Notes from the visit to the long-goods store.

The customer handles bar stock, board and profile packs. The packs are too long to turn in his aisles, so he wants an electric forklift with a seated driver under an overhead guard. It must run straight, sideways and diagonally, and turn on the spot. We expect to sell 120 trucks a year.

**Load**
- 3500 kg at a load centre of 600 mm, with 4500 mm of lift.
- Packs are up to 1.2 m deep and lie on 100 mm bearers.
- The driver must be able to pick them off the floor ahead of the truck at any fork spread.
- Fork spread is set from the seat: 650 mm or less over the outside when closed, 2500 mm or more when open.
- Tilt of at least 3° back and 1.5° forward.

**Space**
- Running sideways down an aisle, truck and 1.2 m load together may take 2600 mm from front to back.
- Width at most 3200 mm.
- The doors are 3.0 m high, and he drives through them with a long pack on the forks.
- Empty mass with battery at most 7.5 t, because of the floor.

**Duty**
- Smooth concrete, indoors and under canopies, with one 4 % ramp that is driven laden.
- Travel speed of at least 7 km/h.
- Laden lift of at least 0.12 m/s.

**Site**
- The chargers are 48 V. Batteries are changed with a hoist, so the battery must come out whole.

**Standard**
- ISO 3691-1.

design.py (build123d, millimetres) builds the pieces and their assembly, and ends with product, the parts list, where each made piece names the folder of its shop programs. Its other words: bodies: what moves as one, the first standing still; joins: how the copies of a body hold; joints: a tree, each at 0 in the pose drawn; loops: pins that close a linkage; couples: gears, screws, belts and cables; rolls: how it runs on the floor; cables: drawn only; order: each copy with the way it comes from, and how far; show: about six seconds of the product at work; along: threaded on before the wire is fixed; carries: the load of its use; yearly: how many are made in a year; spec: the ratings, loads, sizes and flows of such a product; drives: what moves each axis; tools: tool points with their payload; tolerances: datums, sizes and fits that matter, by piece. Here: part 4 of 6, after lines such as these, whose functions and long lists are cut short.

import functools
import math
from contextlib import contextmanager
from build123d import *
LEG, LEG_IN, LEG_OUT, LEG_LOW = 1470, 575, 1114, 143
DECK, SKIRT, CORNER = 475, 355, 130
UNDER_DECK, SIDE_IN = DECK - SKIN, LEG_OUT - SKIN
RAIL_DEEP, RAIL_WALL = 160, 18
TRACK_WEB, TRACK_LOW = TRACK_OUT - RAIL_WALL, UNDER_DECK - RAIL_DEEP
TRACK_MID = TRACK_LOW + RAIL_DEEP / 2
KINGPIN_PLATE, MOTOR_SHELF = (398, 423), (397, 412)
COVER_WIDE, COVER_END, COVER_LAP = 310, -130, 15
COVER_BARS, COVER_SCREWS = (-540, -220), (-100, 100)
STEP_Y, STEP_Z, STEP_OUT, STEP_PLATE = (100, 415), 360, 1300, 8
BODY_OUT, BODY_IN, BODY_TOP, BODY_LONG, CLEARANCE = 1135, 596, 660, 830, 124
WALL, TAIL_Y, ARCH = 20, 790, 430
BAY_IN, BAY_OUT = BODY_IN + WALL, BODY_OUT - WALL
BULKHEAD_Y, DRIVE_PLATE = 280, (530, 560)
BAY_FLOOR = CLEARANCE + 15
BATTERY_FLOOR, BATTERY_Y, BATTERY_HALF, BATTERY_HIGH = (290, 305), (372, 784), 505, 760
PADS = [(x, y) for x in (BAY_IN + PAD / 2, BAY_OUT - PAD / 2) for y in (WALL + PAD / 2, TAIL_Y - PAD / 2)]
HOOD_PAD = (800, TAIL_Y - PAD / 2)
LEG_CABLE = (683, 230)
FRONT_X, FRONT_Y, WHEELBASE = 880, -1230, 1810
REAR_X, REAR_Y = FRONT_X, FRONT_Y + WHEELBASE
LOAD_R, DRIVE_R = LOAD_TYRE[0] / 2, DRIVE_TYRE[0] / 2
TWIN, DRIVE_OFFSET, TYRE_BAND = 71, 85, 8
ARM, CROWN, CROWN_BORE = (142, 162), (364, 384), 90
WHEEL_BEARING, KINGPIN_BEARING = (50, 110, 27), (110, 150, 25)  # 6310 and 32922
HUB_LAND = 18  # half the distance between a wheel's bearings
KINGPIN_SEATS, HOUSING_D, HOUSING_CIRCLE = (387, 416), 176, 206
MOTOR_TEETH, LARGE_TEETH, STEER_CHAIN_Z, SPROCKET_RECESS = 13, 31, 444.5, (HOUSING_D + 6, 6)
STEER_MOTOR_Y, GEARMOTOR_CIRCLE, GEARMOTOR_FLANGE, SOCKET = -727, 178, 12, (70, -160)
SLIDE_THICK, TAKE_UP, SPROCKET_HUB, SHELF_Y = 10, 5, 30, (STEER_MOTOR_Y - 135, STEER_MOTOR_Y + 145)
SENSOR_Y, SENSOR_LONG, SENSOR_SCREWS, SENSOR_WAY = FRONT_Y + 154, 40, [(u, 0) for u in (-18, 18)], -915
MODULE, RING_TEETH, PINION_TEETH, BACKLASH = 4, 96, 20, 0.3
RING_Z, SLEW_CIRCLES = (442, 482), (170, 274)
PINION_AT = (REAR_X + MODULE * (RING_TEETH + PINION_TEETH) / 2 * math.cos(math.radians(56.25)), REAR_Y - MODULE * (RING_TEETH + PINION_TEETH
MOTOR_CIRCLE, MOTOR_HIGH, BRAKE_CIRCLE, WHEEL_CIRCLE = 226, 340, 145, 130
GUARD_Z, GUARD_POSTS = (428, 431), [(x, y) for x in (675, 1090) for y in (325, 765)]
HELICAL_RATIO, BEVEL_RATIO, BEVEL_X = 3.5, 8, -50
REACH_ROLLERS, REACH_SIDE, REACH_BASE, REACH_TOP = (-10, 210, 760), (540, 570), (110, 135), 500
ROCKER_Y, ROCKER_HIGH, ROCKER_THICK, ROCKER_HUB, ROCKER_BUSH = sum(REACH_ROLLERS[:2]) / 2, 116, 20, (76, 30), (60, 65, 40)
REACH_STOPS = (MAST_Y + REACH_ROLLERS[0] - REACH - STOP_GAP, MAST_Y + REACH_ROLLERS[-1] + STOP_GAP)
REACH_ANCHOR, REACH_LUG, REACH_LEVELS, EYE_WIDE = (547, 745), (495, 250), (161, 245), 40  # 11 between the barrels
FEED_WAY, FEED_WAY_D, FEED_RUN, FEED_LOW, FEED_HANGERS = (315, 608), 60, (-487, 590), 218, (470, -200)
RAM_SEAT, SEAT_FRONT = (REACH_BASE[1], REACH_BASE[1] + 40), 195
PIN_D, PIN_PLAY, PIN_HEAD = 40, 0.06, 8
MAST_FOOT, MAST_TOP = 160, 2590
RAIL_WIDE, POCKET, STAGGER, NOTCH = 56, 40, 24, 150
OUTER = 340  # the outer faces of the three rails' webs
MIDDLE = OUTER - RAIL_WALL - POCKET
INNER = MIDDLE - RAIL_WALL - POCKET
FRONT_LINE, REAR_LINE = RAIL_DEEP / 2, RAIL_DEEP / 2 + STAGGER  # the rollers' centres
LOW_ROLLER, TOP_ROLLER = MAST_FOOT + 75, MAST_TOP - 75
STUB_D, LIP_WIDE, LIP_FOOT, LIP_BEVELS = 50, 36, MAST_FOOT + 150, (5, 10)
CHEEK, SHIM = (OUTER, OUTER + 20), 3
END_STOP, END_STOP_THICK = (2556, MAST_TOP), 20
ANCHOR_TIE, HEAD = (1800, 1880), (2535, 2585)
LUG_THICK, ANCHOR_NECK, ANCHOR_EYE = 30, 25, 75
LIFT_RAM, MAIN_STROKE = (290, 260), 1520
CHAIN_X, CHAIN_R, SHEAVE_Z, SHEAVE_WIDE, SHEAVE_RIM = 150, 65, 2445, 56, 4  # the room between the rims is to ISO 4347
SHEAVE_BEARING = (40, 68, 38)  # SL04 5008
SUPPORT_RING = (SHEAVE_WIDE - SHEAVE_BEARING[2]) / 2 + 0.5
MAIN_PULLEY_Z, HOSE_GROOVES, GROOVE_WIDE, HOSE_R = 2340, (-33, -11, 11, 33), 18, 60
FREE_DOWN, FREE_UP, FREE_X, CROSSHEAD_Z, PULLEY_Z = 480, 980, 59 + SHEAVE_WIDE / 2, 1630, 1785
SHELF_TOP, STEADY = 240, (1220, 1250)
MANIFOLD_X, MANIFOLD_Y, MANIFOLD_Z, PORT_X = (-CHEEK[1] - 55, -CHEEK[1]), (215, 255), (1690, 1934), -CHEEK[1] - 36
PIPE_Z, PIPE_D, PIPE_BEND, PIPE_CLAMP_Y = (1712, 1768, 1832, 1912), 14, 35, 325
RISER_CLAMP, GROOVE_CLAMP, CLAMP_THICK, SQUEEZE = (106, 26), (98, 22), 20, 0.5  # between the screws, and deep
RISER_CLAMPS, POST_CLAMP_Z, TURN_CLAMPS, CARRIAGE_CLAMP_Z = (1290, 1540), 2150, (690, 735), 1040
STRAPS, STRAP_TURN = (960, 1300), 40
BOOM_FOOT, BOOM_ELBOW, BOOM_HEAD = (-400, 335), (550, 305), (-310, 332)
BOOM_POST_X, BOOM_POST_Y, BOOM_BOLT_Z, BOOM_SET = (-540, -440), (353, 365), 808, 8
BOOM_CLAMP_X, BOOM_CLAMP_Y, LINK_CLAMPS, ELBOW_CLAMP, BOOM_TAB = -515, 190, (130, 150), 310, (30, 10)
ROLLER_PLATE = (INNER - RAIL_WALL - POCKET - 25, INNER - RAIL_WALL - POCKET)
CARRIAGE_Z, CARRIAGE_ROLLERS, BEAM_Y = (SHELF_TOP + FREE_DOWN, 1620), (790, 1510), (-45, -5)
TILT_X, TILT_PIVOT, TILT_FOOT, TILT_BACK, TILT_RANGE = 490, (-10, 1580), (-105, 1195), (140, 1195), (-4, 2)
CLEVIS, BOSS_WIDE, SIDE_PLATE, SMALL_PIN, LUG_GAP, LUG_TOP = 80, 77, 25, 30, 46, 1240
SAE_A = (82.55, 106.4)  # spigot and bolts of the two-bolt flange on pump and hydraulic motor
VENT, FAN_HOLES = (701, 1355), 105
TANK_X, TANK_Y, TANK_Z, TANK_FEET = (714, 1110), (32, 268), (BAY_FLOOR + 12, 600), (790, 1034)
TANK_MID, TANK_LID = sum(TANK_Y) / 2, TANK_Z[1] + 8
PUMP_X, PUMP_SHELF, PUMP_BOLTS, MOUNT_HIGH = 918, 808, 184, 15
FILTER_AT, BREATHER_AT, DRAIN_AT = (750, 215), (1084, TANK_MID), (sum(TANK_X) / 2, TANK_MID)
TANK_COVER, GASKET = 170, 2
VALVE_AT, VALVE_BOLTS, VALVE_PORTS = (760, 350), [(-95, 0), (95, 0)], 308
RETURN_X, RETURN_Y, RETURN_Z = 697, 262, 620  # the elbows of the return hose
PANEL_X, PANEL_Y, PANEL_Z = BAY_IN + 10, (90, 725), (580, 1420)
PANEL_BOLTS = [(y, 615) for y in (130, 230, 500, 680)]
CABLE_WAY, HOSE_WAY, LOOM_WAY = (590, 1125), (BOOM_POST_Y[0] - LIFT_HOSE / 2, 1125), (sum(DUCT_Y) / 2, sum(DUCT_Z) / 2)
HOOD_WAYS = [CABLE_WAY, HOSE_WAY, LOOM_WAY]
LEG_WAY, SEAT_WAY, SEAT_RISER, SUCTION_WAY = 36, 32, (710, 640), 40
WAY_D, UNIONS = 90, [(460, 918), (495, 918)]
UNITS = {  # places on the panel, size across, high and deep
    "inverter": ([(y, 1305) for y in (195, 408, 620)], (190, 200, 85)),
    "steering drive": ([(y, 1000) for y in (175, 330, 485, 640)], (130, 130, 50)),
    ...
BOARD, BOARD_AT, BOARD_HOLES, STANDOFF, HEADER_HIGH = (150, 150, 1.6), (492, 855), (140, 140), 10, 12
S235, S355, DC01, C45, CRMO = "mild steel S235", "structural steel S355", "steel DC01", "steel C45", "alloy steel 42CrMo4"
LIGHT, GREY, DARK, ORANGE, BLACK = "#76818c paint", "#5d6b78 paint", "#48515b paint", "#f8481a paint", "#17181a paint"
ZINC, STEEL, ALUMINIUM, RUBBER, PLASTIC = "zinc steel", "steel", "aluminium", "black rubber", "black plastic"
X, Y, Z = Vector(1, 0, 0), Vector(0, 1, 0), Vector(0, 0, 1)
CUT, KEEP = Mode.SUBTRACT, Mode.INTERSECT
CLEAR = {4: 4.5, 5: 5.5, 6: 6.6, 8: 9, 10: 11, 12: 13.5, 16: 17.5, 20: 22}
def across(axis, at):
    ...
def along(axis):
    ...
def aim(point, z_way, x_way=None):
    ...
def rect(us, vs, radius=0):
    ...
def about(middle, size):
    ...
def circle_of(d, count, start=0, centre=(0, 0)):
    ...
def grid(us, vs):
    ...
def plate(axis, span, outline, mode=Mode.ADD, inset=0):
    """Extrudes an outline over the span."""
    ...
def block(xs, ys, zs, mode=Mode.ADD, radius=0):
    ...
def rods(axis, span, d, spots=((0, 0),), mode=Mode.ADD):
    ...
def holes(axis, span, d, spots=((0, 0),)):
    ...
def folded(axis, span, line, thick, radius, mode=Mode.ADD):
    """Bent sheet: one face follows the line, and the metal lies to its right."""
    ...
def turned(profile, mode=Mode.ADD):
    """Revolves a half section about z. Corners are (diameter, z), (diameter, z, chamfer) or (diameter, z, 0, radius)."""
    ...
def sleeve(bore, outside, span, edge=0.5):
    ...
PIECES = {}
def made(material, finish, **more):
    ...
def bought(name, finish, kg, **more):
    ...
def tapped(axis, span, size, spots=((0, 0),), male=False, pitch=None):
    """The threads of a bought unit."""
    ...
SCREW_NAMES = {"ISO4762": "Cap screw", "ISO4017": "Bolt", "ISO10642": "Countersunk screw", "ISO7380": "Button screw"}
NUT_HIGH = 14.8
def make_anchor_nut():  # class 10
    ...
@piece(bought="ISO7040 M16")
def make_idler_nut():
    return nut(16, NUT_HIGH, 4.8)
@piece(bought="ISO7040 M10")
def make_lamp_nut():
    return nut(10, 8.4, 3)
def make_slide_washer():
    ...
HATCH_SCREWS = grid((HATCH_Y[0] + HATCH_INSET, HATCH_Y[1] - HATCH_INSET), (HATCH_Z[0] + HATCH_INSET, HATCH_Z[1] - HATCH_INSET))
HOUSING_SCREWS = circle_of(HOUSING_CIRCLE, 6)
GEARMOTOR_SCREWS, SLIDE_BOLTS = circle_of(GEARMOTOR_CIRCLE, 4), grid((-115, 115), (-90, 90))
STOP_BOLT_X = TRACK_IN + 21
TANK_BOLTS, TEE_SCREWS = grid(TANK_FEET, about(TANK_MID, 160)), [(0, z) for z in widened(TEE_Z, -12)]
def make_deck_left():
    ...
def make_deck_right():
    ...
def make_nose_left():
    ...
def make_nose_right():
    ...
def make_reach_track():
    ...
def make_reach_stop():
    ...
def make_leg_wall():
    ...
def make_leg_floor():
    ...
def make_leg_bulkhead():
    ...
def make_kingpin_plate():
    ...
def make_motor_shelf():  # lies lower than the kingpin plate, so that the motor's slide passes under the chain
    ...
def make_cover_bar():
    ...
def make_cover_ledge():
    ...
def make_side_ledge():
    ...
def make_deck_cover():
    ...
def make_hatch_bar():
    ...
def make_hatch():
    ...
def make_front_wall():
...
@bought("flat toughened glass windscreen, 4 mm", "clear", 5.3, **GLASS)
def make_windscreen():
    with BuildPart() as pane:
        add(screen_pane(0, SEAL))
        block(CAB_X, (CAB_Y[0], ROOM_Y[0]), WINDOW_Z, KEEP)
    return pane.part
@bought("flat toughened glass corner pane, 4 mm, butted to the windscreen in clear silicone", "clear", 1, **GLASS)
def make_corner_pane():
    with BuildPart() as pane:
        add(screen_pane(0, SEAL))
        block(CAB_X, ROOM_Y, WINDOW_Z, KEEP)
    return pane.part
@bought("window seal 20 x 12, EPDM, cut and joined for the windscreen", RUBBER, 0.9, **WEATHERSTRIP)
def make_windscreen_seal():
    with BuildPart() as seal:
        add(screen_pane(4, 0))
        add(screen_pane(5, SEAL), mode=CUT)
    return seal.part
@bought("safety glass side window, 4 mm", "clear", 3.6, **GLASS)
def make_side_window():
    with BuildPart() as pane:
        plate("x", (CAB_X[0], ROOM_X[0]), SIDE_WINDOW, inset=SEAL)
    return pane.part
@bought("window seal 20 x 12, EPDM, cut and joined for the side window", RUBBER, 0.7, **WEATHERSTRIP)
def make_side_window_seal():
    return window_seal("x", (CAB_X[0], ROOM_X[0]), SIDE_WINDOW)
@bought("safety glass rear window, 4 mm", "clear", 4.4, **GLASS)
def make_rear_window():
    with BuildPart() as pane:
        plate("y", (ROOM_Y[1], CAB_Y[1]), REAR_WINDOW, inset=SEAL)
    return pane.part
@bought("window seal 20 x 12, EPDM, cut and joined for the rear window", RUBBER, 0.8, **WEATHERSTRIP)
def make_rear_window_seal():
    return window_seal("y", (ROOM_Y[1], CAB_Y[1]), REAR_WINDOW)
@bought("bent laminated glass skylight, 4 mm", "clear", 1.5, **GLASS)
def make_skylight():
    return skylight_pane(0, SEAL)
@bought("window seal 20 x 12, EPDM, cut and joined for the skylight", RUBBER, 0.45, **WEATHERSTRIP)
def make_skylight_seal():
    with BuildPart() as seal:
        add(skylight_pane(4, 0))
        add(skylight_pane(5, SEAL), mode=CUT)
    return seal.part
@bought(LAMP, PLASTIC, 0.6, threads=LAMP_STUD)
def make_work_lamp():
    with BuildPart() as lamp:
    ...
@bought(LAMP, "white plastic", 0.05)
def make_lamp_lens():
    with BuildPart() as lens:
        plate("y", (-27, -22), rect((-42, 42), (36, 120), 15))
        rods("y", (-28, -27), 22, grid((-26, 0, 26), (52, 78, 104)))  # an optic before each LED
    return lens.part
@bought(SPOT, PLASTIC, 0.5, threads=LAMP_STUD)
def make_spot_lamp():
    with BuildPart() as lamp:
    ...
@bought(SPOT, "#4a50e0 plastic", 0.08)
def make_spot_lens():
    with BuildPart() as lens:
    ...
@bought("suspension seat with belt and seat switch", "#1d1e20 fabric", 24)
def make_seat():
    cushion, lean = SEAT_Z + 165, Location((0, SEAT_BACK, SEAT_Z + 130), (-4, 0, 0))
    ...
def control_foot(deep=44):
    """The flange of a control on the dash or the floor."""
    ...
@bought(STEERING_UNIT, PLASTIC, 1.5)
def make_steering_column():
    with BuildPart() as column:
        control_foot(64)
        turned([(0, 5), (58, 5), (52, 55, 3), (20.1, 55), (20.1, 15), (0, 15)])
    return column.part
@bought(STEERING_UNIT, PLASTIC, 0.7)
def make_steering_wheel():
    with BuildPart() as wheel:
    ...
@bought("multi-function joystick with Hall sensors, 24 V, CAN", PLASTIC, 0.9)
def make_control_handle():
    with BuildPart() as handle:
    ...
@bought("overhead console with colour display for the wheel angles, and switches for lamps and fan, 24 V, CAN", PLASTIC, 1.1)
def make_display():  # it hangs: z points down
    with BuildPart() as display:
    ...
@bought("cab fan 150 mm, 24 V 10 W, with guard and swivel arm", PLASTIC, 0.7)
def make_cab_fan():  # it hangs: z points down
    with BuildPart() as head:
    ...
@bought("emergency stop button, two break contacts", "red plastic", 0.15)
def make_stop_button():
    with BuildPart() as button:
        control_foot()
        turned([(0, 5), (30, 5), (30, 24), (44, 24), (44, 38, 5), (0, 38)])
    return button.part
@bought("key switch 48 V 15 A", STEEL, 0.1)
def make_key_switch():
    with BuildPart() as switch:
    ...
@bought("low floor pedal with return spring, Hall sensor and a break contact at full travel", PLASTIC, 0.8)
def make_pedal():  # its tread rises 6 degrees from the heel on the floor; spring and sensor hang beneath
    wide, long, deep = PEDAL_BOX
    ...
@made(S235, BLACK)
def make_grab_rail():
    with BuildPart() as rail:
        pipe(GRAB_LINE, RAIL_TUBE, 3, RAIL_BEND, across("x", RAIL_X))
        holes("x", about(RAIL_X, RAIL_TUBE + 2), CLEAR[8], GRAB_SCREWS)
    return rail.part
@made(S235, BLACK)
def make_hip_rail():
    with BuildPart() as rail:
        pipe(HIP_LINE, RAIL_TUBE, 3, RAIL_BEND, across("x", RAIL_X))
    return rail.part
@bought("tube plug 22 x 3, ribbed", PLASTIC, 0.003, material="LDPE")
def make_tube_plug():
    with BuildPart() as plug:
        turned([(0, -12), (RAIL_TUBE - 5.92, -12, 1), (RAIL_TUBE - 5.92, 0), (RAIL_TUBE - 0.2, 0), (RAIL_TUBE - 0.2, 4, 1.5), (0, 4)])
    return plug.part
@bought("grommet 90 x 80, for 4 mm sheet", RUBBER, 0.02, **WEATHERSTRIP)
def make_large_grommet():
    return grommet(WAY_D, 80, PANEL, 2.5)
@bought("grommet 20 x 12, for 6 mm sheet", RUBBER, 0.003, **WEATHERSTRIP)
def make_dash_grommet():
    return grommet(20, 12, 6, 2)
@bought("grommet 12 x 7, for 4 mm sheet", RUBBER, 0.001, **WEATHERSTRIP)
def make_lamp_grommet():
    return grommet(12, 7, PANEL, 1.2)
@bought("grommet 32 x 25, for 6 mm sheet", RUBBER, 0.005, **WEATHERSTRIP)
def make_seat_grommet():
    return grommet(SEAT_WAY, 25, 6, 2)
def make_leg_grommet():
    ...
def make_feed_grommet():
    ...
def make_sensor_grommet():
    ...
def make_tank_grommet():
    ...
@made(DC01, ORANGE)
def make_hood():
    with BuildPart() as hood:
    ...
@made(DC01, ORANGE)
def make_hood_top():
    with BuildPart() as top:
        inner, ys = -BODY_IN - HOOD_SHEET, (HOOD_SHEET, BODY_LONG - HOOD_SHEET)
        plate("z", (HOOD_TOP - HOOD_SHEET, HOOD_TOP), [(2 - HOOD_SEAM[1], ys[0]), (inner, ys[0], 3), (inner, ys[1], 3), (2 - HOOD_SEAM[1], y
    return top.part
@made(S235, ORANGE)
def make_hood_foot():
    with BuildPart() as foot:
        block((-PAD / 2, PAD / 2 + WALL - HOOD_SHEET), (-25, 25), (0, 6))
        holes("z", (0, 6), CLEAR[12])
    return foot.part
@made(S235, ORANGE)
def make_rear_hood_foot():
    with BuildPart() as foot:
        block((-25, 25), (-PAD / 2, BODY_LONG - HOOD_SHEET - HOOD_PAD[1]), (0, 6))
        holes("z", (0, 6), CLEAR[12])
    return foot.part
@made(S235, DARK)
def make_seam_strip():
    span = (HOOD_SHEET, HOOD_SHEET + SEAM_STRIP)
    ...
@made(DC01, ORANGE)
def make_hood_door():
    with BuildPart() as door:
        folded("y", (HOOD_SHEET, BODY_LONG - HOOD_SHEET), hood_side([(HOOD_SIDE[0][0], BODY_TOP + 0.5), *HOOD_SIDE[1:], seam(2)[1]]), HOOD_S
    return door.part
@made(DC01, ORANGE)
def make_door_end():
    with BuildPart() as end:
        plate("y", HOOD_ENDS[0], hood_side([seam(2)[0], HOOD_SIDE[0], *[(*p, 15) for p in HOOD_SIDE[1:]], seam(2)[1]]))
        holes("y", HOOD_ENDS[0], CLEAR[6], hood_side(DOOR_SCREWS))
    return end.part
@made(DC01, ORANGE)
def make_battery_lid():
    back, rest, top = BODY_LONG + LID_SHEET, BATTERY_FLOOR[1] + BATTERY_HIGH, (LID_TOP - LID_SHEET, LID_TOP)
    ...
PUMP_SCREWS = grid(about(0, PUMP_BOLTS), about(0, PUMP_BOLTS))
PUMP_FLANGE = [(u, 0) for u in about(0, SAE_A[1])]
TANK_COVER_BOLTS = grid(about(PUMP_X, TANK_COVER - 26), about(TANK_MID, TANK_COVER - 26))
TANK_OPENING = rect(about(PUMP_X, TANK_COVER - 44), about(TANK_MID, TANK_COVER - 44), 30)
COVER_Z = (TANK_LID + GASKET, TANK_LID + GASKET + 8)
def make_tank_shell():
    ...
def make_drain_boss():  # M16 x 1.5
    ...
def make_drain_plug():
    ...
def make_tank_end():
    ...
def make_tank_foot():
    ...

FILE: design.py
@made(S235, BLACK)
def make_tank_lid():
    span = (TANK_Z[1], TANK_LID)
    with BuildPart() as lid:
        block(TANK_X, TANK_Y, span, radius=3)
        holes("z", span, 52, [FILTER_AT])
        holes("z", span, 30, [BREATHER_AT])
        plate("z", span, TANK_OPENING, CUT)
        holes("z", span, 8, TANK_COVER_BOLTS)
        holes("z", span, 6, [(x, y + v) for x, y in (FILTER_AT, BREATHER_AT) for v in CONTROL_SCREWS])
    return lid.part


def cover_plate(span):
    block(about(PUMP_X, TANK_COVER), about(TANK_MID, TANK_COVER), span, radius=13)
    holes("z", span, CLEAR[8], TANK_COVER_BOLTS)


@made(S235, BLACK)
def make_tank_cover():  # a hand's way in, to clean the tank
    with BuildPart() as cover:
        cover_plate(COVER_Z)
        holes("z", COVER_Z, SUCTION_WAY, [(PUMP_X, TANK_MID)])
    return cover.part


@made("rubber NBR", RUBBER)
def make_tank_gasket():
    span = (TANK_LID, COVER_Z[0])
    with BuildPart() as gasket:
        cover_plate(span)
        plate("z", span, TANK_OPENING, CUT)
    return gasket.part


@made(S235, BLACK)
def make_pump_bracket():
    legs, shelf = about(PUMP_X, 276), (PUMP_SHELF - 10, PUMP_SHELF)
    with BuildPart() as bracket:
        folded("y", about(TANK_MID, 224), [(legs[0], TANK_LID), (legs[0], PUMP_SHELF), (legs[1], PUMP_SHELF), (legs[1], TANK_LID)], 10, 16)
        holes("z", shelf, 156, [(PUMP_X, TANK_MID)])
        holes("z", shelf, 10, [(PUMP_X + u, TANK_MID + v) for u, v in PUMP_SCREWS])
        plate("x", legs, [(TANK_MID - 30, 645, 15), (TANK_MID + 30, 645, 15), (TANK_MID + 65, 750, 15), (TANK_MID - 65, 750, 15)], CUT)
    return bracket.part


@bought("rubber mount 36 x 15 with steel sleeve", RUBBER, 0.05)
def make_pump_mount():
    with BuildPart() as mount:
        sleeve(10.5, 36, (0, MOUNT_HIGH), 1)
    return mount.part


@bought("AC pump motor 48 V 15 kW, S3 15%, with encoder and thermistor", BLACK, 72, threads=tapped("z", (0, 18), 10, PUMP_FLANGE))
def make_pump_motor():
    with BuildPart() as motor:
        block((-112, 112), (-112, 112), (0, 15), radius=20)
        vented_motor(210, 15, 380)
        holes("z", (0, 15), CLEAR[10], PUMP_SCREWS)
        holes("z", (0, 18), 10, PUMP_FLANGE)
        holes("z", (0, 8), SAE_A[0] + 0.05)
    return motor.part


@bought("gear pump 22 cm3, 250 bar, SAE A flange", ALUMINIUM, 4.5)
def make_gear_pump():
    with BuildPart() as pump:
        plate("z", (-14, 0), [(0, 52, 42), (-86, 0, 14), (0, -52, 42), (86, 0, 14)])
        rods("z", (0, 6), SAE_A[0])
        block((-42, 42), (-50, 50), (-135, -14), radius=16)
        holes("z", (-14, 0), CLEAR[10], PUMP_FLANGE)
    return pump.part


@bought("tank-top return filter, 10 um, 60 l/min, with flange seal, drop pipe, inlet elbow, and a screw lid over its element", ALUMINIUM, 1.4)
def make_return_filter():  # its pipe ends 150 under the lowest oil level
    out, mouth = FILTER_AT[0] - RETURN_X, RETURN_Z - TANK_LID
    with BuildPart() as part:
        control_foot(58)
        turned([(0, -380), (30, -380), (30, -170), (50, -170, 3), (50, 5), (56, 5), (56, 70, 5), (0, 70)])
        block((-12, 12), (0, out + 12), (mouth + 18, mouth + 42))
        rods("z", (mouth, mouth + 18), 22, [(0, out)])
    return part.part


@bought("filler neck with breather cap, dipstick and flange seal", "red plastic", 0.25)
def make_breather():
    with BuildPart() as part:
        control_foot()
        turned([(0, -120), (6, -120), (6, -40), (29, -40), (29, 70), (46, 70), (46, 97, 5), (0, 97)])
    return part.part


@bought("proportional valve block, three sections, 24 V, 60 l/min, relief at 200 bar, reach ports at 110 and 180 bar, 10 bar bias valve in the main lift's port", STEEL, 17)
def make_valve_block():
    x, y, mouth = VALVE_AT[0] - RETURN_X, RETURN_Y - VALVE_AT[1], RETURN_Z - DRIVE_PLATE[1] - 10
    with BuildPart() as valve:
        block((-108, 108), (-52, 52), (0, 12))
        block((-82, 82), (-52, 52), (12, 95))
        rods("z", (95, 150), 34, [(u, 28) for u in (-55, 0, 55)])
        block(about(x, 24), (y - 12, -52), (mouth + 18, mouth + 42))  # return elbow
        rods("z", (mouth, mouth + 18), 22, [(x, y)])
        holes("z", (0, 12), CLEAR[8], VALVE_BOLTS)
    return valve.part


# ---------------------------------------------------------------- Electrics; a unit's z points away from the panel

def unit_screws(name):
    wide, high, _ = UNITS[name][1]
    corners = grid(about(0, wide - 20), about(0, high - 20))
    return corners if name == "inverter" else [corners[0], corners[-1]]


def panel_unit(name, studs):
    wide, high, deep = UNITS[name][1]
    with BuildPart() as unit:
        block(about(0, wide), about(0, high), (0, 6), radius=6)
        block(about(0, wide - 4), about(0, high - 40), (6, deep - 12), radius=8)
        if studs:
            rods("z", (deep - 12, deep), 16, studs)
        if wide > 100:
            block((-24, 24), (8, 28), (deep - 12, deep))  # keyed socket
        holes("z", (0, 6), CLEAR[6], unit_screws(name))
    return unit.part


INVERTER_STUDS = [(u, -50) for u in (-70, -35, 0, 35, 70)]  # B+, B-, U, V, W
DRIVE_STUDS = [(40, -34), (40, -14), (-42, 4)]  # B+, B-, motor
FUSE_STUDS = [(0, 22), (0, -22)]  # in, out
BOARD_POSTS = grid((-BOARD_HOLES[0] / 2, 0, BOARD_HOLES[0] / 2), about(0, BOARD_HOLES[1]))


@made("aluminium 6061-T6", ALUMINIUM)
def make_controller_panel():
    span = (-PANEL_X, -BAY_IN)
    with BuildPart() as panel:
        plate("x", span, rect(PANEL_Y, PANEL_Z, 10))
        holes("x", span, CLEAR[10], PANEL_BOLTS)
        holes("x", span, WAY_D, HOOD_WAYS)
        plate("x", span, rect(about(FEED_WAY[0], FEED_WAY_D + 12), (PANEL_Z[0] - 40, FEED_WAY[1] + FEED_WAY_D / 2 + 6), 30), CUT)
        holes("x", span, 6, [(y - u, z + v) for name, (places, _) in UNITS.items() for y, z in places for u, v in unit_screws(name)])
        holes("x", span, 4, [(BOARD_AT[0] + u, BOARD_AT[1] + v) for u, v in BOARD_POSTS])
    return panel.part


@bought("AC motor inverter 48 V 450 A, CAN, with key input and precharge", PLASTIC, 4.2)
def make_inverter():
    return panel_unit("inverter", INVERTER_STUDS)


@bought("steering drive 48 V 50 A, CAN, with key input and precharge", PLASTIC, 0.9)
def make_steering_drive():
    return panel_unit("steering drive", DRIVE_STUDS)


@bought("vehicle controller 24 V, CAN, with valve drivers", PLASTIC, 0.7)
def make_vehicle_controller():
    return panel_unit("controller", [])


@bought("DC/DC converter 48 V to 24 V, 400 W", ALUMINIUM, 1.1)
def make_converter():
    return panel_unit("converter", [(u, -20) for u in (-25, 25)])


@bought("main contactor 48 V 600 A, 24 V coil", PLASTIC, 1.6)
def make_contactor():
    return panel_unit("contactor", [(0, v) for v in (-22, 22)])


@bought("main fuse 500 A in its holder", "white plastic", 0.3)
def make_main_fuse():
    return panel_unit("main fuse", FUSE_STUDS)


@bought("steering fuse 125 A in its holder", "white plastic", 0.15)
def make_steering_fuse():
    return panel_unit("steering fuse", FUSE_STUDS)


@bought("control fuse 15 A in its holder", "white plastic", 0.1)
def make_control_fuse():
    return panel_unit("control fuse", FUSE_STUDS)


@bought("disc horn 24 V 2 A, 110 dB", BLACK, 0.3)
def make_horn():
    wide, high, deep = UNITS["horn"][1]
    with BuildPart() as horn:
        block(about(0, wide), about(0, high), (0, 6), radius=6)
        turned([(0, 6), (50, 6), (50, 24), (88, 28), (88, deep, 3), (0, deep)])
        holes("z", (0, 6), CLEAR[6], unit_screws("horn"))
    return horn.part


@made("FR4", "green")
def make_interlock_board():
    with BuildPart() as board:
        block(about(0, BOARD[0]), about(0, BOARD[1]), (0, BOARD[2]))
        holes("z", (0, BOARD[2]), 4.3, BOARD_POSTS)
    return board.part


@bought("nylon spacer 8 x 4.3 x 10", "white plastic", 0.001, material="PA6")
def make_board_spacer():
    with BuildPart() as spacer:
        sleeve(4.3, 8, (0, STANDOFF), 0.2)
    return spacer.part


@bought("fan 120 x 38, 24 V 6 W, with finger guard", PLASTIC, 0.3, threads=tapped("z", (0, 12), 4, grid(about(0, FAN_HOLES), about(0, FAN_HOLES))))
def make_fan():
    with BuildPart() as fan:
        block((-60, 60), (-60, 60), (0, 38), radius=6)
        holes("z", (0, 38), 114)
        rods("z", (4, 38), 44)
        with Locations((0, 0, 20)), PolarLocations(39, 7):
            Box(40, 26, 2, rotation=(35, 0, 0))
        for d in (58, 76, 94):
            sleeve(d, d + 4, (36, 38), 0.3)
        with Locations((0, 0, 37)), PolarLocations(39, 4):
            Box(40, 3, 2)
        holes("z", (0, 12), 4, grid(about(0, FAN_HOLES), about(0, FAN_HOLES)))
    return fan.part


@bought("lead-acid traction battery 48 V 560 Ah, 24 cells in a steel tray, with 640 A plug", "#2b2d30 paint", 910)
def make_battery():
    cells = grid([83 * (k - 5.5) for k in range(12)], about(sum(BATTERY_Y) / 2, 198))
    top = BATTERY_HIGH - 55
    with BuildPart() as battery:
        block((-BATTERY_HALF, BATTERY_HALF), BATTERY_Y, (0, BATTERY_HIGH))
        block((6 - BATTERY_HALF, BATTERY_HALF - 6), (BATTERY_Y[0] + 6, BATTERY_Y[1] - 6), (top - 10, BATTERY_HIGH), CUT)
        with Locations(*[(x, y, top - 5) for x, y in cells]):
            Box(80, 195, 10)
        rods("z", (top, top + 22), 34, cells)  # vent caps
        with Locations(*[(x + 41.5, y + (62 if k // 2 % 2 else -62), top + 7) for k, (x, y) in enumerate(cells[:-2])]):
            Box(106, 26, 14)  # links
        holes("x", (-BATTERY_HALF, BATTERY_HALF), 30, [(y, BATTERY_HIGH - 26) for y in (BATTERY_Y[0] + 30, BATTERY_Y[1] - 30)])  # hoisting eyes
        block((-470, -350), about(CABLE_WAY[0], 90), (top, BATTERY_HIGH + 60), radius=8)  # DIN 43589 plug, 640 A
    return battery.part


# ---------------------------------------------------------------- Assembly, in the order of the work

HERE = Location()
SIDES = {1: "left", -1: "right"}
PLACES, BODIES, JOINS, STEPS, SCREWS = {}, {"chassis": []}, [], [[]], {}
AT_WORK, DATUM, ORIGINS = ["chassis"], [Vector()], {}  # a body is drawn from the datum that holds when its first piece goes in


def sided(maker, side, axis):
    """Where a plate that is drawn on +x lies on that side; axis is square to the plate."""
    middle = maker().bounding_box().center()
    return HERE if side > 0 else {"x": Pos(-2 * middle.X, 0, 0), "y": Location((0, 2 * middle.Y, 0), (0, 0, 180)), "z": Location((0, 0, 2 * middle.Z), (0, 180, 0))}[axis]


def on_body(name):
    AT_WORK[0] = name


def enter(title, at, body):
    body = body or AT_WORK[0]
    PLACES.setdefault(title, []).append(Pos(ORIGINS.setdefault(body, DATUM[0])) * at)
    name = f"{title}-{len(PLACES[title])}"
    BODIES.setdefault(body, []).append(name)
    return name


def step(names, way, travel):
    STEPS[-1].append({"put": names, "from": list(Vector(way).normalized()), "travel": travel} if STEPS[-1] else {"put": names})


def round_by(*moves):
    """The last step's way goes on by these moves, from its place outward."""
    last = STEPS[-1][-1]
    if moves:
        last["path"] = [list(move) for move in (Vector(last.pop("from")) * last.pop("travel"), *moves)]


def join(name, kind, *others):
    JOINS.extend([name, other, kind] for other in others)


def fit(maker, at=HERE, way=None, travel=300, body=None, **joins):
    """Puts one copy in place, coming from way; without a way it comes with the copy before."""
    name = enter(maker.title, at, body)
    if way is None and STEPS[-1]:
        STEPS[-1][-1]["put"].append(name)
    else:
        step([name], way, travel)
    for kind, others in joins.items():
        join(name, kind, *([others] if isinstance(others, str) else others))
    return name

def screws(standard, size, length, face, spots=((0, 0),), body=None):
    """Screws whose heads bear on the face, driven along its -z."""
    title = f"{SCREW_NAMES[standard]} M{size}x{length}"
    PIECES[title], SCREWS[title] = {"bought": f"{standard} M{size}x{length}"}, (standard, size, length)
    names = [enter(title, face * Pos(*spot), body) for spot in spots]
    step(names, Plane(face).z_dir, length + 5)
    return names


def screws_at(standard, size, length, axis, at, way, spots, base=HERE, body=None):
    """The same, with the spots given across an axis, and the heads on the side that way points to."""
    face = base * aim(along(axis) * at, along(axis) * way)
    local = [Plane(face).to_local_coords((base * Pos(across(axis, at).from_local_coords(spot))).position) for spot in spots]
    return screws(standard, size, length, face, [(p.X, p.Y) for p in local], body)


def pin_in(maker, d, point, way, lock, travel, *onward):
    """A headed pin and its locking screw."""
    face = aim(point, way, lock)
    fit(maker, face, way, travel)
    round_by(*onward)
    screws("ISO4762", 8, 16, face * Pos(0, 0, PIN_HEAD), [(d / 2 + 11, 0)])
    round_by(*onward)


def end_screw(face, body):
    """Holds a keyed hub on its shaft."""
    fit(make_shaft_washer, face, Plane(face).z_dir, 30, body)
    screws("ISO10642", 8, 20, face * Pos(0, 0, 8), body=body)


def anchor_in(x, y, lug, body=None):
    maker, shank = (make_chain_anchor, SHORT_SHANK) if lug[1] - lug[0] == LUG_THICK else (make_long_chain_anchor, LONG_SHANK)
    with aside(f"{maker.title.lower()} {len(PLACES.get(maker.title, ())) + 1}", Z, shank + 3):
        fit(maker, Pos(x, y, lug[1]), body=body)
        fit(make_anchor_nut, Pos(x, y, lug[1]), -Z, shank + NUT_HIGH + 3, body)
    fit(make_anchor_nut, Pos(x, y, lug[0] - NUT_HIGH), -Z, 32, body)


def clamp_on(maker, face, *onward):
    """A hose clamp and its two screws."""
    apart, deep = RISER_CLAMP if maker is make_riser_clamp else GROOVE_CLAMP
    fit(maker, face, Plane(face).z_dir, 30)
    round_by(*onward)
    screws("ISO4762", 6, 35, face * Pos(0, 0, deep), [(u, 0) for u in about(0, apart)])


@contextmanager
def aside(title, way=None, travel=300):
    """What is built in this block is built aside, and then put in as one."""
    STEPS.append([])
    yield
    steps = STEPS.pop()
    GROUPS.append({"group": title, "steps": steps})
    step(["@" + title], way, travel)


GROUPS = []
BOSSES = {1: (make_long_boss, make_short_boss), -1: (make_thin_boss, make_deep_boss)}  # under and over each eye of the cylinder that is anchored on that side


def weld_chassis():
    tail = fit(make_tail_plate)
    battery_floor = fit(make_battery_floor, HERE, -Y, weld=tail)
    fit(make_battery_stop, HERE, Z, weld=battery_floor)
    for at in (Pos(FEED_RUN[0], FEED_HANGERS[0]), Location((FEED_HANGERS[1], FEED_RUN[1], 0), (0, 0, 90))):
        fit(make_feed_hanger, at, -Z, weld=battery_floor)
    brackets = []
    for s in SIDES:
        out, turn = X * s, 90 - 90 * s
        wall = fit(make_leg_wall, sided(make_leg_wall, s, "x"), out, weld=[tail, battery_floor])
        lug = fit(make_anchor_lug, sided(make_anchor_lug, s, "z"), -Z, weld=[tail, wall])
        low, high = BOSSES[s]
        fit(low, Pos(s * REACH_ANCHOR[0], REACH_ANCHOR[1], REACH_BASE[1]), -Y, 450, weld=lug)
        fit(high, aim((s * REACH_ANCHOR[0], REACH_ANCHOR[1], BATTERY_FLOOR[0]), -Z), -Y, 450, weld=battery_floor)
        track = fit(make_reach_track, sided(make_reach_track, s, "z"), Z, weld=[wall, tail])
        fit(make_reach_stop, Location((s * STOP_BOLT_X, REACH_STOPS[1], TRACK_LOW + RAIL_WALL), (0, 0, turn)), -out, 60, weld=track)
        round_by(-Y * 400)
        fit(make_battery_guide, Pos(s * (BATTERY_HALF + 13), 560, BATTERY_FLOOR[1]), Z, weld=battery_floor)
        well = fit(make_well_wall, sided(make_well_wall, s, "x"), Z, weld=[track, tail])
        brackets.append(fit(make_duct_bracket, sided(make_duct_bracket, s, "y"), Z, weld=well))
        front = fit(make_front_wall, sided(make_front_wall, s, "y"), out, 600, weld=[wall, track, well])
        bulkhead = fit(make_bay_bulkhead, sided(make_bay_bulkhead, s, "y"), out, 600, weld=[wall, well])
        floor = fit(make_bay_floor, sided(make_bay_floor, s, "z"), -Z, weld=[front, bulkhead, wall])
        drive = fit(make_drive_plate_left if s > 0 else make_drive_plate_right, HERE, Z, weld=[well, tail, bulkhead])
        for x, y in GUARD_POSTS:
            fit(make_guard_post, Pos(s * x, y), -Z, 450, weld=drive)
        side = fit(make_side_wall, sided(make_side_wall, s, "x"), out, weld=[front, tail, drive, floor])
        for x, y in PADS if s > 0 else PADS[:2]:
            fit(make_mount_pad, Pos(s * x, y, BODY_TOP), Z, weld=[well if x < REAR_X else side, front if y < REAR_Y else tail])
        if s < 0:
            fit(make_mount_pad, Pos(-HOOD_PAD[0], HOOD_PAD[1], BODY_TOP), Z, weld=tail)
        sole = fit(make_leg_floor, sided(make_leg_floor, s, "z"), out, 600, weld=[wall, front])
        end = fit(make_leg_bulkhead, sided(make_leg_bulkhead, s, "y"), out, 600, weld=[sole, track])
        seat = fit(make_kingpin_plate, sided(make_kingpin_plate, s, "z"), Z, weld=[track, end])
        shelf = fit(make_motor_shelf, sided(make_motor_shelf, s, "z"), Z, weld=[track, seat])
        with aside(f"deck {SIDES[s]}", out, 650):
            deck = fit(make_deck_left if s > 0 else make_deck_right, weld=[track, front, sole, seat, shelf])
            fit(make_cover_ledge, Pos(s * FRONT_X, 0, UNDER_DECK), -Z, 400, weld=deck)
            for x in about(s * FRONT_X, COVER_WIDE + 2 * COVER_LAP):
                fit(make_side_ledge, Pos(x, 0, UNDER_DECK), -Z, 400, weld=deck)
            for y in COVER_BARS:
                fit(make_cover_bar, Pos(s * FRONT_X, y, UNDER_DECK), -Z, 400, weld=deck)
            for y, _ in HATCH_SCREWS[::2]:
                fit(make_hatch_bar, Location((0, y, 0), (0, 0, turn)), -out, 100, weld=deck)
        fit(make_nose_left if s > 0 else make_nose_right, HERE, -Y, weld=[deck, track, seat])
        fit(make_leg_grommet, aim((s * LEG_CABLE[0], WALL / 2, LEG_CABLE[1]), Y), Y, 40, snap=front)
        round_by(out * 150, Z * 500)
        fit(make_sensor_grommet, Pos(s * FRONT_X, SENSOR_WAY, sum(KINGPIN_PLATE) / 2), Z, 100, snap=seat)
        if s > 0:
            cheeks = [fit(make_step_side, Pos(0, y, 0), out, weld=side) for y in (STEP_Y[0], STEP_Y[1] - STEP_PLATE)]
            fit(make_step, HERE, out, weld=[side, *cheeks])
        else:
            fit(make_feed_grommet, aim((-BODY_IN - WALL / 2, *FEED_WAY), X), out, 60, snap=well)
            round_by(Z * 300)
    duct = fit(make_loom_duct, HERE, Z, weld=brackets)
    fit(make_boom_lug, HERE, Z, weld=duct)


def fit_wheel_station(s):
    side, base = SIDES[s], Pos(s * FRONT_X, FRONT_Y)
    on_axle = lambda x, way=1: base * aim((x, 0, LOAD_R), X * way)
    fork = f"wheel fork {side}"
    on_body(fork)
    with aside(f"wheel station {side}", -Z, 500):
        crown = fit(make_fork_crown, base)
        kingpin = fit(make_kingpin, base * Rot(0, 0, -90), Z, weld=crown)
        for k in SIDES:
            fit(make_fork_arm, base * sided(make_fork_arm, k, "x"), X * k, weld=crown)
        lower, upper = (base * Pos(0, 0, z) for z in KINGPIN_SEATS)
        fit(make_kingpin_bearing_cone, lower, Z, 100, press=kingpin)
        with aside(f"kingpin housing {side}", Z, 100):  # the cups are pressed in on the bench, with the housing's other face on the anvil
            housing = fit(make_kingpin_housing, base, body="chassis")
            for seat, way in ((lower, -Z), (upper, Z)):
                fit(make_kingpin_bearing_cup, seat, way, 60, "chassis", press=housing)
        fit(make_kingpin_bearing_cone, upper, Z, 60, press=kingpin)
        fit(make_kingpin_spacer, base, Z, 40)
        for u, v in SPROCKET_DOWELS:
            fit(make_dowel, base * Rot(0, 0, -90) * Pos(u, v, SPROCKET_Z[1] - 24.5), Z, 40, press=kingpin)
        for k in SIDES:
            on_body(f"load wheel {side} {'outer' if k == s else 'inner'}")
            with aside(AT_WORK[0], -Z, 400):
                hub = fit(make_load_wheel_hub, on_axle(k * TWIN))
                fit(make_load_tyre_band, on_axle(k * TWIN), X, 150, press=hub)
                fit(make_load_tyre, on_axle(k * TWIN))
                for j in SIDES:
                    seat = on_axle(k * TWIN + j * HUB_LAND, j)
                    fit(make_wheel_bearing_outer, seat, X * j, 80, press=hub)
                    fit(make_wheel_bearing_inner, seat, body=fork)
                    fit(make_wheel_spacer, seat * Pos(0, 0, WHEEL_BEARING[2]), X * j, 80, fork)
                    if j > 0:
                        fit(make_wheel_sleeve, on_axle(k * TWIN), -X, 100, fork)
        on_body(fork)
        fit(make_wheel_axle, on_axle(0), X * s, 350)
        for k in SIDES:
            fit(make_axle_cap, on_axle(k * ARM[1], k), X * k, 50)
            screws("ISO4017", 8, 25, on_axle(k * (ARM[1] + 8), k), CAP_SCREWS)
    screws("ISO4762", 10, 35, base * Pos(0, 0, KINGPIN_PLATE[1]), HOUSING_SCREWS, "chassis")
    flange, pinion, sensor = Pos(s * FRONT_X, STEER_MOTOR_Y, MOTOR_SHELF[1]), f"front steering shaft {side}", Pos(s * FRONT_X, SENSOR_Y, KINGPIN_PLATE[1])
    on_body("chassis")
    fit(make_tooth_sensor, sensor, Z, 60)
    screws("ISO4762", 6, 16, sensor * Pos(0, 0, 5), SENSOR_SCREWS)
    with aside(f"front gearmotor {side}", Z, 320):
        fit(make_front_steering_motor, flange)
        fit(make_front_steering_shaft, flange * Rot(0, 0, 90), body=pinion)
        fit(make_motor_slide, flange, Z, 60)
        screws("ISO10642", 10, 25, flange * Pos(0, 0, SLIDE_THICK), GEARMOTOR_SCREWS)
    for spot in SLIDE_BOLTS:
        fit(make_slide_washer, flange * Pos(*spot, SLIDE_THICK), Z, 60)
    screws("ISO4017", 12, 30, flange * Pos(0, 0, SLIDE_THICK + 2.5), SLIDE_BOLTS)
    on_body(fork)
    fit(make_steering_sprocket, base * Rot(0, 0, -90), Z, 60)
    screws("ISO10642", 10, 25, base * Pos(0, 0, SPROCKET_Z[1]), SPROCKET_SCREWS)
    fit(make_motor_sprocket, Location((s * FRONT_X, STEER_MOTOR_Y, STEER_CHAIN_Z), (0, 0, 90)), Z, 60, pinion)
    end_screw(flange * Pos(0, 0, FRONT_HUB), pinion)
    on_body("chassis")
    wind(make_steering_chain, base * Location((0, 0, STEER_CHAIN_Z), (0, 0, 90)))


def wind(maker, at, how="wound"):
    name = enter(maker.title, at, None)
    STEPS[-1].append({"put": [name], "in_place": how})
    return name


def close_leg(s):
    fit(make_deck_cover, Pos((s - 1) * FRONT_X, 0, 0), Z, 50)
    screws("ISO10642", 8, 20, Pos(s * FRONT_X, 0, DECK), grid(COVER_SCREWS, COVER_BARS))
    fit(make_hatch, sided(make_hatch, s, "y"), X * s, 50)
    screws_at("ISO10642", 6, 20, "x", s * LEG_OUT, s, HATCH_SCREWS)


def fit_drive_unit(s):
    side, base = SIDES[s], Location((s * REAR_X, REAR_Y, 0), (0, 0, 90 - 90 * s))
    unit, wheel, rotor, pinion = (f"{name} {side}" for name in ("drive unit", "drive wheel", "rotor", "rear pinion"))
    axle = base * aim((DRIVE_OFFSET, 0, DRIVE_R), X, Y)
    on_body(unit)
    with aside(unit, -Z, 600):
        fit(make_gearbox_case, base)
        fit(make_gearbox_output, axle, body=wheel)
        fit(make_gearbox_layshaft, base * Pos(BEVEL_X, 0), body=f"layshaft {side}")
        fit(make_gearbox_input, base, body=rotor)
        with aside(wheel, X * s):
            rim = fit(make_drive_wheel_rim, axle, body=wheel)
            fit(make_drive_tyre_band, axle, X * s, 200, wheel, press=rim)
            fit(make_drive_tyre, axle, body=wheel)
        screws("ISO4017", 16, 40, axle * Pos(0, 0, HUB_FACE + 20), WHEEL_BOLTS, wheel)
        fit(make_gear_guard, sided(make_gear_guard, s, "z"), Z, 100, "chassis")
        fit(make_ring_gear, base, Z, 100)
        fit(make_slewing_ring_inner, base, Z, 100)
        fit(make_slewing_ring_outer, base, body="chassis")
        screws("ISO4762", 12, 100, base * Pos(0, 0, RING_Z[1] + 40), SLEW_BOLTS)
    on_body("chassis")
    screws_at("ISO7380", 8, 16, "z", GUARD_Z[0], -1, [(s * x, y) for x, y in GUARD_POSTS])
    top = Pos(s * REAR_X, REAR_Y, DRIVE_PLATE[1])
    screws("ISO4762", 12, 55, top, circle_of(SLEW_CIRCLES[1], 6, 30))
    stand = top * Rot(0, 0, 90)
    fit(make_traction_motor, stand, Z, 400)
    fit(make_traction_rotor, base * Pos(0, 0, DRIVE_PLATE[1]), body=rotor)
    screws("ISO4762", 10, 35, top * Pos(0, 0, 15), circle_of(MOTOR_CIRCLE, 4, 45))
    fit(make_brake, stand * Pos(0, 0, MOTOR_HIGH), Z, 100)
    fit(make_brake_disc, base * Pos(0, 0, DRIVE_PLATE[1] + MOTOR_HIGH), body=rotor)
    screws("ISO4762", 8, 80, stand * Pos(0, 0, MOTOR_HIGH + 68), BRAKE_SCREWS)
    x, y = s * PINION_AT[0], PINION_AT[1]
    mesh = Rot(0, 0, math.degrees(math.atan2(REAR_Y - y, s * REAR_X - x)) + 180 / PINION_TEETH)
    flange = Location((x, y, DRIVE_PLATE[1]), (180, 0, 0))
    with aside(f"steering gearmotor {side}", Z, 300):
        fit(make_rear_steering_motor, flange)
        fit(make_rear_steering_shaft, Pos(x, y, DRIVE_PLATE[1]) * mesh * Rot(180, 0, 0), body=pinion)
        fit(make_steering_pinion, Pos(x, y) * mesh, -Z, 60, pinion)
        end_screw(flange * Pos(0, 0, REAR_HUB), pinion)
    screws("ISO4762", 10, 35, Pos(x, y, DRIVE_PLATE[1] + GEARMOTOR_FLANGE), GEARMOTOR_SCREWS)


BAY = Location((0, 2 * TANK_MID, 0), (0, 0, 180))


def fit_hydraulics():
    with aside("tank", Z, 1300):
        shell = [fit(make_tank_shell, BAY)]
        shell.append(fit(make_tank_shell, Pos(-sum(TANK_X), 0, 0), -Y, weld=shell[0]))
        ends = [fit(make_tank_end, BAY * Pos(x, 0, 0), way, weld=shell) for x, way in ((TANK_X[0], X), (TANK_X[1] - 4, -X))]
        for x in TANK_FEET:
            fit(make_tank_foot, BAY * Pos(x, 0, 0), -Z, weld=shell)
        fit(make_drain_boss, BAY * Pos(*DRAIN_AT), -Z, weld=shell)
        lid = fit(make_tank_lid, BAY, Z, weld=shell + ends)
        fit(make_pump_bracket, BAY, Z, weld=lid)
        fit(make_drain_plug, BAY * aim((*DRAIN_AT, BAY_FLOOR), -Z), -Z, 30)
        for maker in (make_tank_gasket, make_tank_cover):
            fit(maker, BAY, Y)
        screws("ISO4017", 8, 20, BAY * Pos(0, 0, COVER_Z[1]), TANK_COVER_BOLTS)
        round_by(Y * 300)
        for maker, spot, lift in ((make_return_filter, FILTER_AT, 390), (make_breather, BREATHER_AT, 130)):
            seat = BAY * Location((*spot, TANK_LID), (0, 0, 90))
            fit(maker, seat, Z, lift)
            round_by(Y * 300)
            screws("ISO4762", 6, 12, seat * Pos(0, 0, 5), [(u, 0) for u in CONTROL_SCREWS])
            round_by(Z * 300)
        fit(make_tank_grommet, BAY * Pos(PUMP_X, TANK_MID, sum(COVER_Z) / 2), Z, 300, snap="Tank cover-1")
    screws_at("ISO4017", 10, 25, "z", CLEARANCE, -1, TANK_BOLTS, BAY)
    seat = BAY * Pos(PUMP_X, TANK_MID, PUMP_SHELF)
    for spot in PUMP_SCREWS:
        fit(make_pump_mount, seat * Pos(*spot), Z, 40)
    flange = seat * Location((0, 0, MOUNT_HIGH), (0, 0, 90))
    with aside("pump set", Z, 300):
        fit(make_pump_motor, flange)
        fit(make_gear_pump, flange, -Z, 50)
        screws_at("ISO4762", 10, 25, "z", -14, -1, PUMP_FLANGE, flange)
    screws("ISO4762", 10, 40, flange * Pos(0, 0, 15), PUMP_SCREWS)


def on_panel(spot):
    return aim((-PANEL_X, *spot), -X, -Y)


def fit_panel():
    seat = Pos(-VALVE_AT[0], VALVE_AT[1], DRIVE_PLATE[1])
    fit(make_valve_block, seat, Z)
    screws("ISO4762", 8, 25, seat * Pos(0, 0, 12), VALVE_BOLTS)
    makers = (make_inverter, make_steering_drive, make_vehicle_controller, make_converter, make_contactor, make_main_fuse, make_steering_fuse, make_control_fuse, make_horn)
    with aside("controller panel", Z, 300):
        fit(make_controller_panel)
        for maker, (name, (spots, _)) in zip(makers, UNITS.items()):
            for spot in spots:
                fit(maker, on_panel(spot), -X, 100)
                screws("ISO4762", 6, 16, on_panel(spot) * Pos(0, 0, 6), unit_screws(name))
        for spot in BOARD_POSTS:
            fit(make_board_spacer, on_panel(BOARD_AT) * Pos(*spot), -X, 30)
        fit(make_interlock_board, on_panel(BOARD_AT) * Pos(0, 0, STANDOFF), -X, 100)
        screws("ISO4762", 4, 20, on_panel(BOARD_AT) * Pos(0, 0, STANDOFF + BOARD[2]), BOARD_POSTS)
    screws_at("ISO4017", 10, 25, "x", -PANEL_X, -1, PANEL_BOLTS)
    round_by(-X * 120, Z * 900)


def weld_stub(maker, point, way, to, travel=60):
    return fit(maker, aim(point, way), way, travel, weld=to), aim(Vector(point) + way * (REACH_COLLAR if maker is make_reach_stub else MAST_COLLAR), way)


def press_rollers(stubs):
    for stub, seat in stubs:
        fit(make_mast_roller, seat, Plane(seat).z_dir, 60, press=stub)


def weld_rails(makers, web, front, stubs, lips=True):
    """Each rail with its lips and stubs; a stub is (y, z, 1) if it points outward and (y, z, -1) if inward."""
    rails, seats = [], []
    for s, maker in zip(SIDES, makers):
        with aside(maker.title.lower(), X * s):
            rails.append(fit(maker))
            for y, z, way in stubs:
                seats.append(weld_stub(make_mast_stub, (s * (web - RAIL_WALL * (way < 0)), y, z), X * s * way, rails[-1]))
            for y, k in zip(about(front + RAIL_DEEP / 2, RAIL_DEEP - 2 * RAIL_WALL), (-1, 1)) if lips else ():
                fit(make_rail_lip, aim((s * web, y, (LIP_FOOT + MAST_TOP) / 2), Z * s * k, X * s), X * s, weld=rails[-1])
    return rails, seats


POST_TAB, MAST_TAB = aim((BOOM_CLAMP_X, BOOM_POST_Y[0], HOSE_WAY[1]), -Y, Z), aim((-OUTER, BOOM_CLAMP_Y, HOSE_WAY[1]), -X, Z)


def build_outer_frame():
    on_body("reach carriage")
    top = fit(make_outer_top_tie)
    rails, seats = weld_rails((make_outer_rail_left, make_outer_rail_right), OUTER, 0, [(REAR_LINE, TOP_ROLLER, -1)], False)
    ties = [top, fit(make_anchor_tie, HERE, Y)]
    foot_tie = fit(make_outer_foot_tie, HERE, Y)
    for s, rail in zip(SIDES, rails):
        head = fit(make_head_plate, sided(make_head_plate, s, "x"), X * s, weld=[rail, *ties])
        fit(make_foot_plate, sided(make_foot_plate, s, "x"), X * s, weld=[rail, foot_tie])
        for maker in (make_head_rib, make_band_rib):
            fit(maker, sided(maker, s, "z"), X * s, weld=head)
    fit(make_anchor_post, HERE, Y, weld=ties[1])
    bracket = fit(make_boom_bracket, HERE, -X, weld=rails[1])
    fit(make_boom_stub, Pos(*BOOM_HEAD, boom_seat(1)[1]), Z, 60, weld=bracket)
    fit(make_clamp_tab, MAST_TAB, -X, weld=bracket)
    press_rollers(seats)


def build_middle_frame():
    on_body("middle frame")
    rails, seats = weld_rails((make_middle_rail_left, make_middle_rail_right), MIDDLE, STAGGER, [(FRONT_LINE, LOW_ROLLER, 1), (FRONT_LINE, TOP_ROLLER, -1)])
    head = fit(make_middle_head, HERE, Y, weld=rails)
    fit(make_pulley_hanger, HERE, Y, weld=head)
    for z in (400, 1150, 1930):
        fit(make_middle_tie, Pos(0, 0, z), Y, weld=rails)
    for s in SIDES:
        for x in (s * CHAIN_X - SHEAVE_WIDE / 2 - 15.5, s * CHAIN_X + SHEAVE_WIDE / 2 + 0.5):
            fit(make_sheave_cheek, Pos(x, 0, 0), Y, weld=head)
    press_rollers(seats)


def build_inner_frame():
    on_body("inner frame")
    shelf = fit(make_ram_shelf)
    rails, seats = weld_rails((make_inner_rail_left, make_inner_rail_right), INNER, 0, [(REAR_LINE, LOW_ROLLER, 1)])
    join(shelf, "weld", *rails)
    for z in (1900, 2448):
        fit(make_inner_tie, Pos(0, 0, z), Y, weld=rails)
    fit(make_main_chain_tie, Pos(0, 0, INNER_LUG[0]), Y, weld=rails)
    tie = fit(make_collar_tie, HERE, Y, weld=rails)
    fit(make_ram_collar, HERE, Y, weld=tie)
    fit(make_hose_tie, HERE, Y, weld=rails)
    press_rollers(seats)
    for y, z, way in zip((RAIL_DEEP + 20, RAIL_DEEP), TURN_CLAMPS, (Y, -Y)):
        clamp_on(make_groove_clamp, aim((0, y, z), way, X), way * 200)


INNER_LUG, CARRIAGE_LUG = about(MAST_FOOT + 100, LUG_THICK), about(CARRIAGE_Z[0] + 50, LUG_THICK)

def build_lift_carriage():
    on_body("lift carriage")
    lower = fit(make_lower_beam)
    plates, seats = [], []
    for s in SIDES:
        plates.append(fit(make_roller_plate, sided(make_roller_plate, s, "x"), Y, weld=lower))
        seats += [weld_stub(make_mast_stub, (s * ROLLER_PLATE[1], FRONT_LINE, z), X * s, plates[-1]) for z in CARRIAGE_ROLLERS]
    upper, bottom = (fit(maker, HERE, -Y, weld=plates) for maker in (make_upper_beam, make_bottom_beam))
    for s in SIDES:
        fit(make_free_chain_lug, Pos(s * FREE_X, 0, CARRIAGE_LUG[0]), Y, weld=bottom)
        fit(make_hose_arm, sided(make_hose_arm, s, "y"), -Y, weld=bottom)
        inner = fit(make_tilt_side, Pos(s * (INNER_SIDE + SIDE_PLATE / 2) - SIDE_PLATE / 2, 0, 0), X * s, weld=[lower, upper])
        bridge = fit(make_tilt_bridge, Pos(s * TILT_X, 0, 0), X * s, weld=inner)
        fit(make_tilt_side, Pos(s * (OUTER_SIDE + SIDE_PLATE / 2) - SIDE_PLATE / 2, 0, 0), X * s, weld=[lower, bridge])
    press_rollers(seats)
    for s in SIDES:
        anchor_in(s * FREE_X, FRONT_LINE - CHAIN_R, CARRIAGE_LUG)
        for x, z in UNIONS:
            fit(make_hose_union, aim((s * x, BEAM_Y[0], z), -Y, X), -Y, 40)
    clamp_on(make_groove_clamp, aim((0, BEAM_Y[1], CARRIAGE_CLAMP_Z), Y, X), Y * 200)
    fit(make_carriage_valve, HERE, -Y)
    screws_at("ISO4762", 8, 30, "y", BEAM_Y[0] - 15, -1, CARRIAGE_VALVE_SCREWS)
    fit(make_valve_cover, HERE, -Y)
    for s in SIDES:
        screws_at("ISO7380", 6, 16, "x", s * 70, s, VALVE_COVER_SCREWS)


def fit_sheave(point, mouth, way, travel, body):
    """The bearing's inner ring stands still with the pin, between two support rings. The bore opens toward mouth, and its shoulder keeps the sheave from going that way."""
    carrier, wide = AT_WORK[0], SHEAVE_BEARING[2]
    seat = aim(point, mouth) * Pos(0, 0, -wide / 2)
    with aside(body, way, travel):
        sheave = fit(make_chain_sheave, aim(point, mouth), body=body)
        fit(make_sheave_bearing_outer, seat, mouth, 60, body, press=sheave)
        fit(make_sheave_bearing_inner, seat, body=carrier)
        for z, side in ((-SUPPORT_RING, -mouth), (wide, mouth)):
            fit(make_support_ring, seat * Pos(0, 0, z), side, 20, carrier)


def build_free_lift_ram():
    fit(make_free_lift_barrel, Pos(0, FRONT_LINE, SHELF_TOP), body="inner frame")
    on_body("crosshead")
    fit(make_free_lift_rod, Pos(0, FRONT_LINE, SHELF_TOP))
    with aside("crosshead", Z, 100):
        head = fit(make_crosshead)
        fit(make_pulley_guard, HERE, Z, 400, weld=head)
        fit(make_hose_pulley, aim((0, FRONT_LINE, PULLEY_Z), X), -Y, 150, "hose pulley")
        pin_in(make_pulley_pin, 20, (58, FRONT_LINE, PULLEY_Z), X, Z, 130)
        fit(make_sheave_shaft, aim((0, FRONT_LINE, CROSSHEAD_Z), X), X, 200)
        screws_at("ISO4762", 8, 25, "y", FRONT_LINE - (PIN_D - PIN_PLAY) / 2 - 25, -1, [(0, CROSSHEAD_Z)])
        for s in SIDES:  # both sheaves have their shoulders toward the guard
            fit_sheave((s * FREE_X, FRONT_LINE, CROSSHEAD_Z), X * s, X * s, 60, f"free sheave {SIDES[s]}")
            end = aim((s * SHAFT_HALF, FRONT_LINE, CROSSHEAD_Z), X * s)
            fit(make_end_washer, end, X * s, 30)
            screws("ISO4017", 10, 20, end * Pos(0, 0, 6))
    screws_at("ISO4762", 8, 30, "y", FRONT_LINE - 24.9 / 2 - 30, -1, [(0, CROSSHEAD[0] + 14)])


def build_mast():
    with aside("outer frame"):
        build_outer_frame()
    with aside("moving frames", -Z, 2500):
        with aside("middle frame"):
            build_middle_frame()
        with aside("inner frame", -Z, 2500):
            build_inner_frame()
            for s in SIDES:
                anchor_in(s * FREE_X, FRONT_LINE + CHAIN_R, STEADY, "inner frame")
                anchor_in(s * CHAIN_X, LIFT_RAM[1] - CHAIN_R, INNER_LUG, "inner frame")
            with aside("lift carriage", Z, 2000):
                build_lift_carriage()
            with aside("free-lift ram", Z, 2400):
                build_free_lift_ram()
            on_body("inner frame")
            screws_at("ISO4762", 16, 100, "z", MAST_FOOT, -1, [(0, FRONT_LINE)])
            for s in SIDES:
                fit(make_carriage_stop, sided(make_carriage_stop, s, "x"), Z, 60)
                screws_at("ISO4762", 12, 35, "x", s * (INNER - RAIL_WALL - END_STOP_THICK), -s, END_STOP_SCREWS)
    for s in SIDES:
        anchor_in(s * CHAIN_X, LIFT_RAM[1] + CHAIN_R, ANCHOR_TIE, "reach carriage")
        on_body("middle frame")
        fit_sheave((s * CHAIN_X, LIFT_RAM[1], SHEAVE_Z), X, -Z, 150, f"main sheave {SIDES[s]}")
        pin_in(make_sheave_pin, PIN_D, (s * (CHAIN_X + SHEAVE_WIDE / 2 + 15.5), LIFT_RAM[1], SHEAVE_Z), X * s, Z, SHEAVE_WIDE + 38, -Z * 150, Y * 400)
        on_body("reach carriage")
        fit(make_ram_steady, sided(make_ram_steady, s, "z"), Y, 200)
        screws("ISO4017", 8, 25, Pos(0, 0, ANCHOR_TIE[1] + 10), [(s * x, y) for x, y in STEADY_SCREWS])
        foot = Pos(s * LIFT_RAM[0], LIFT_RAM[1], RAM_SEAT[1])
        fit(make_lift_barrel, foot, -Z, 2500)
        fit(make_lift_rod, foot, body="middle frame")
        screws("ISO4017", 16, 70, Pos(s * LIFT_RAM[0], LIFT_RAM[1], HEAD[1]), body="middle frame")
    on_body("middle frame")
    fit(make_hose_pulley, aim((0, LIFT_RAM[1], MAIN_PULLEY_Z), X), Y, 200, "main hose pulley")
    pin_in(make_pulley_pin, 20, (58, LIFT_RAM[1], MAIN_PULLEY_Z), X, Z, 125, Y * 400)
    on_body("reach carriage")
    with aside("manifold", -X, 100):
        fit(make_pipe_manifold)
        for y, way in zip(MANIFOLD_Y, (-Y, Y)):
            couplings = [fit(make_stud_coupling, aim((PORT_X, y, z), way, X), way, 30) for z in PIPE_Z]
    screws_at("ISO4762", 8, 70, "x", MANIFOLD_X[0], -1, MANIFOLD_SCREWS)
    clamp = Pos(PORT_X, PIPE_CLAMP_Y)
    fit(make_pipe_clamp, clamp, -X, 100)
    for z, coupling in zip(PIPE_Z, couplings):
        tube = fit(make_oil_pipe, Pos(0, 0, z), Y, 200, crimp=coupling)  # the cutting rings bite into the pipe
        fit(make_pipe_union, aim((*PIPE_LINE[-1], z), X, Y), X, 40, crimp=tube)
    fit(make_pipe_clamp, clamp * Rot(0, 0, 180), -X, 100)
    screws_at("ISO4762", 8, 90, "x", 2 * PORT_X - MANIFOLD_X[1], -1, PIPE_CLAMP_SCREWS)
    screws_at("ISO4017", 8, 16, "x", CHEEK[1], 1, MANIFOLD_SCREWS + PIPE_CLAMP_SCREWS)  # close the same holes in the other head plate
    clamp_on(make_groove_clamp, aim((0, POST_FACE, POST_CLAMP_Z), Y, X), Y * 200)
    for z in RISER_CLAMPS:
        clamp_on(make_riser_clamp, aim((-OUTER, FRONT_LINE, z), -X, Y), Y * 400)
    clamp_on(make_riser_clamp, MAST_TAB, Y * 400)
    for z in STRAPS:
        join(wind(make_hose_strap, Location((-LIFT_RAM[0], LIFT_RAM[1], z), (0, 0, STRAP_TURN)), "tied"), "tie", "Lift barrel-2")


def fit_rocker(s):
    pivot = lambda x: aim((s * x, ROCKER_Y, TRACK_MID), X * s)
    on_body(f"rocker {SIDES[s]}")
    with aside(AT_WORK[0], X * s, 80):
        rocker = fit(make_rocker, sided(make_rocker, s, "x"))
        hub = fit(make_rocker_hub, pivot(ROCKER_X[1]), X * s, 60, weld=rocker)
        seats = [weld_stub(make_mast_stub, (s * ROCKER_X[1], y, TRACK_MID), X * s, rocker) for y in REACH_ROLLERS[:2]]
        fit(make_rocker_bush, pivot(ROCKER_X[1]), X * s, 60, press=hub)
        press_rollers(seats)
    on_body("reach carriage")
    end = pivot(REACH_SIDE[1] + TRUNNION_LONG)
    fit(make_rocker_washer, end, X * s, 30)
    screws("ISO10642", 8, 20, end * Pos(0, 0, 6))
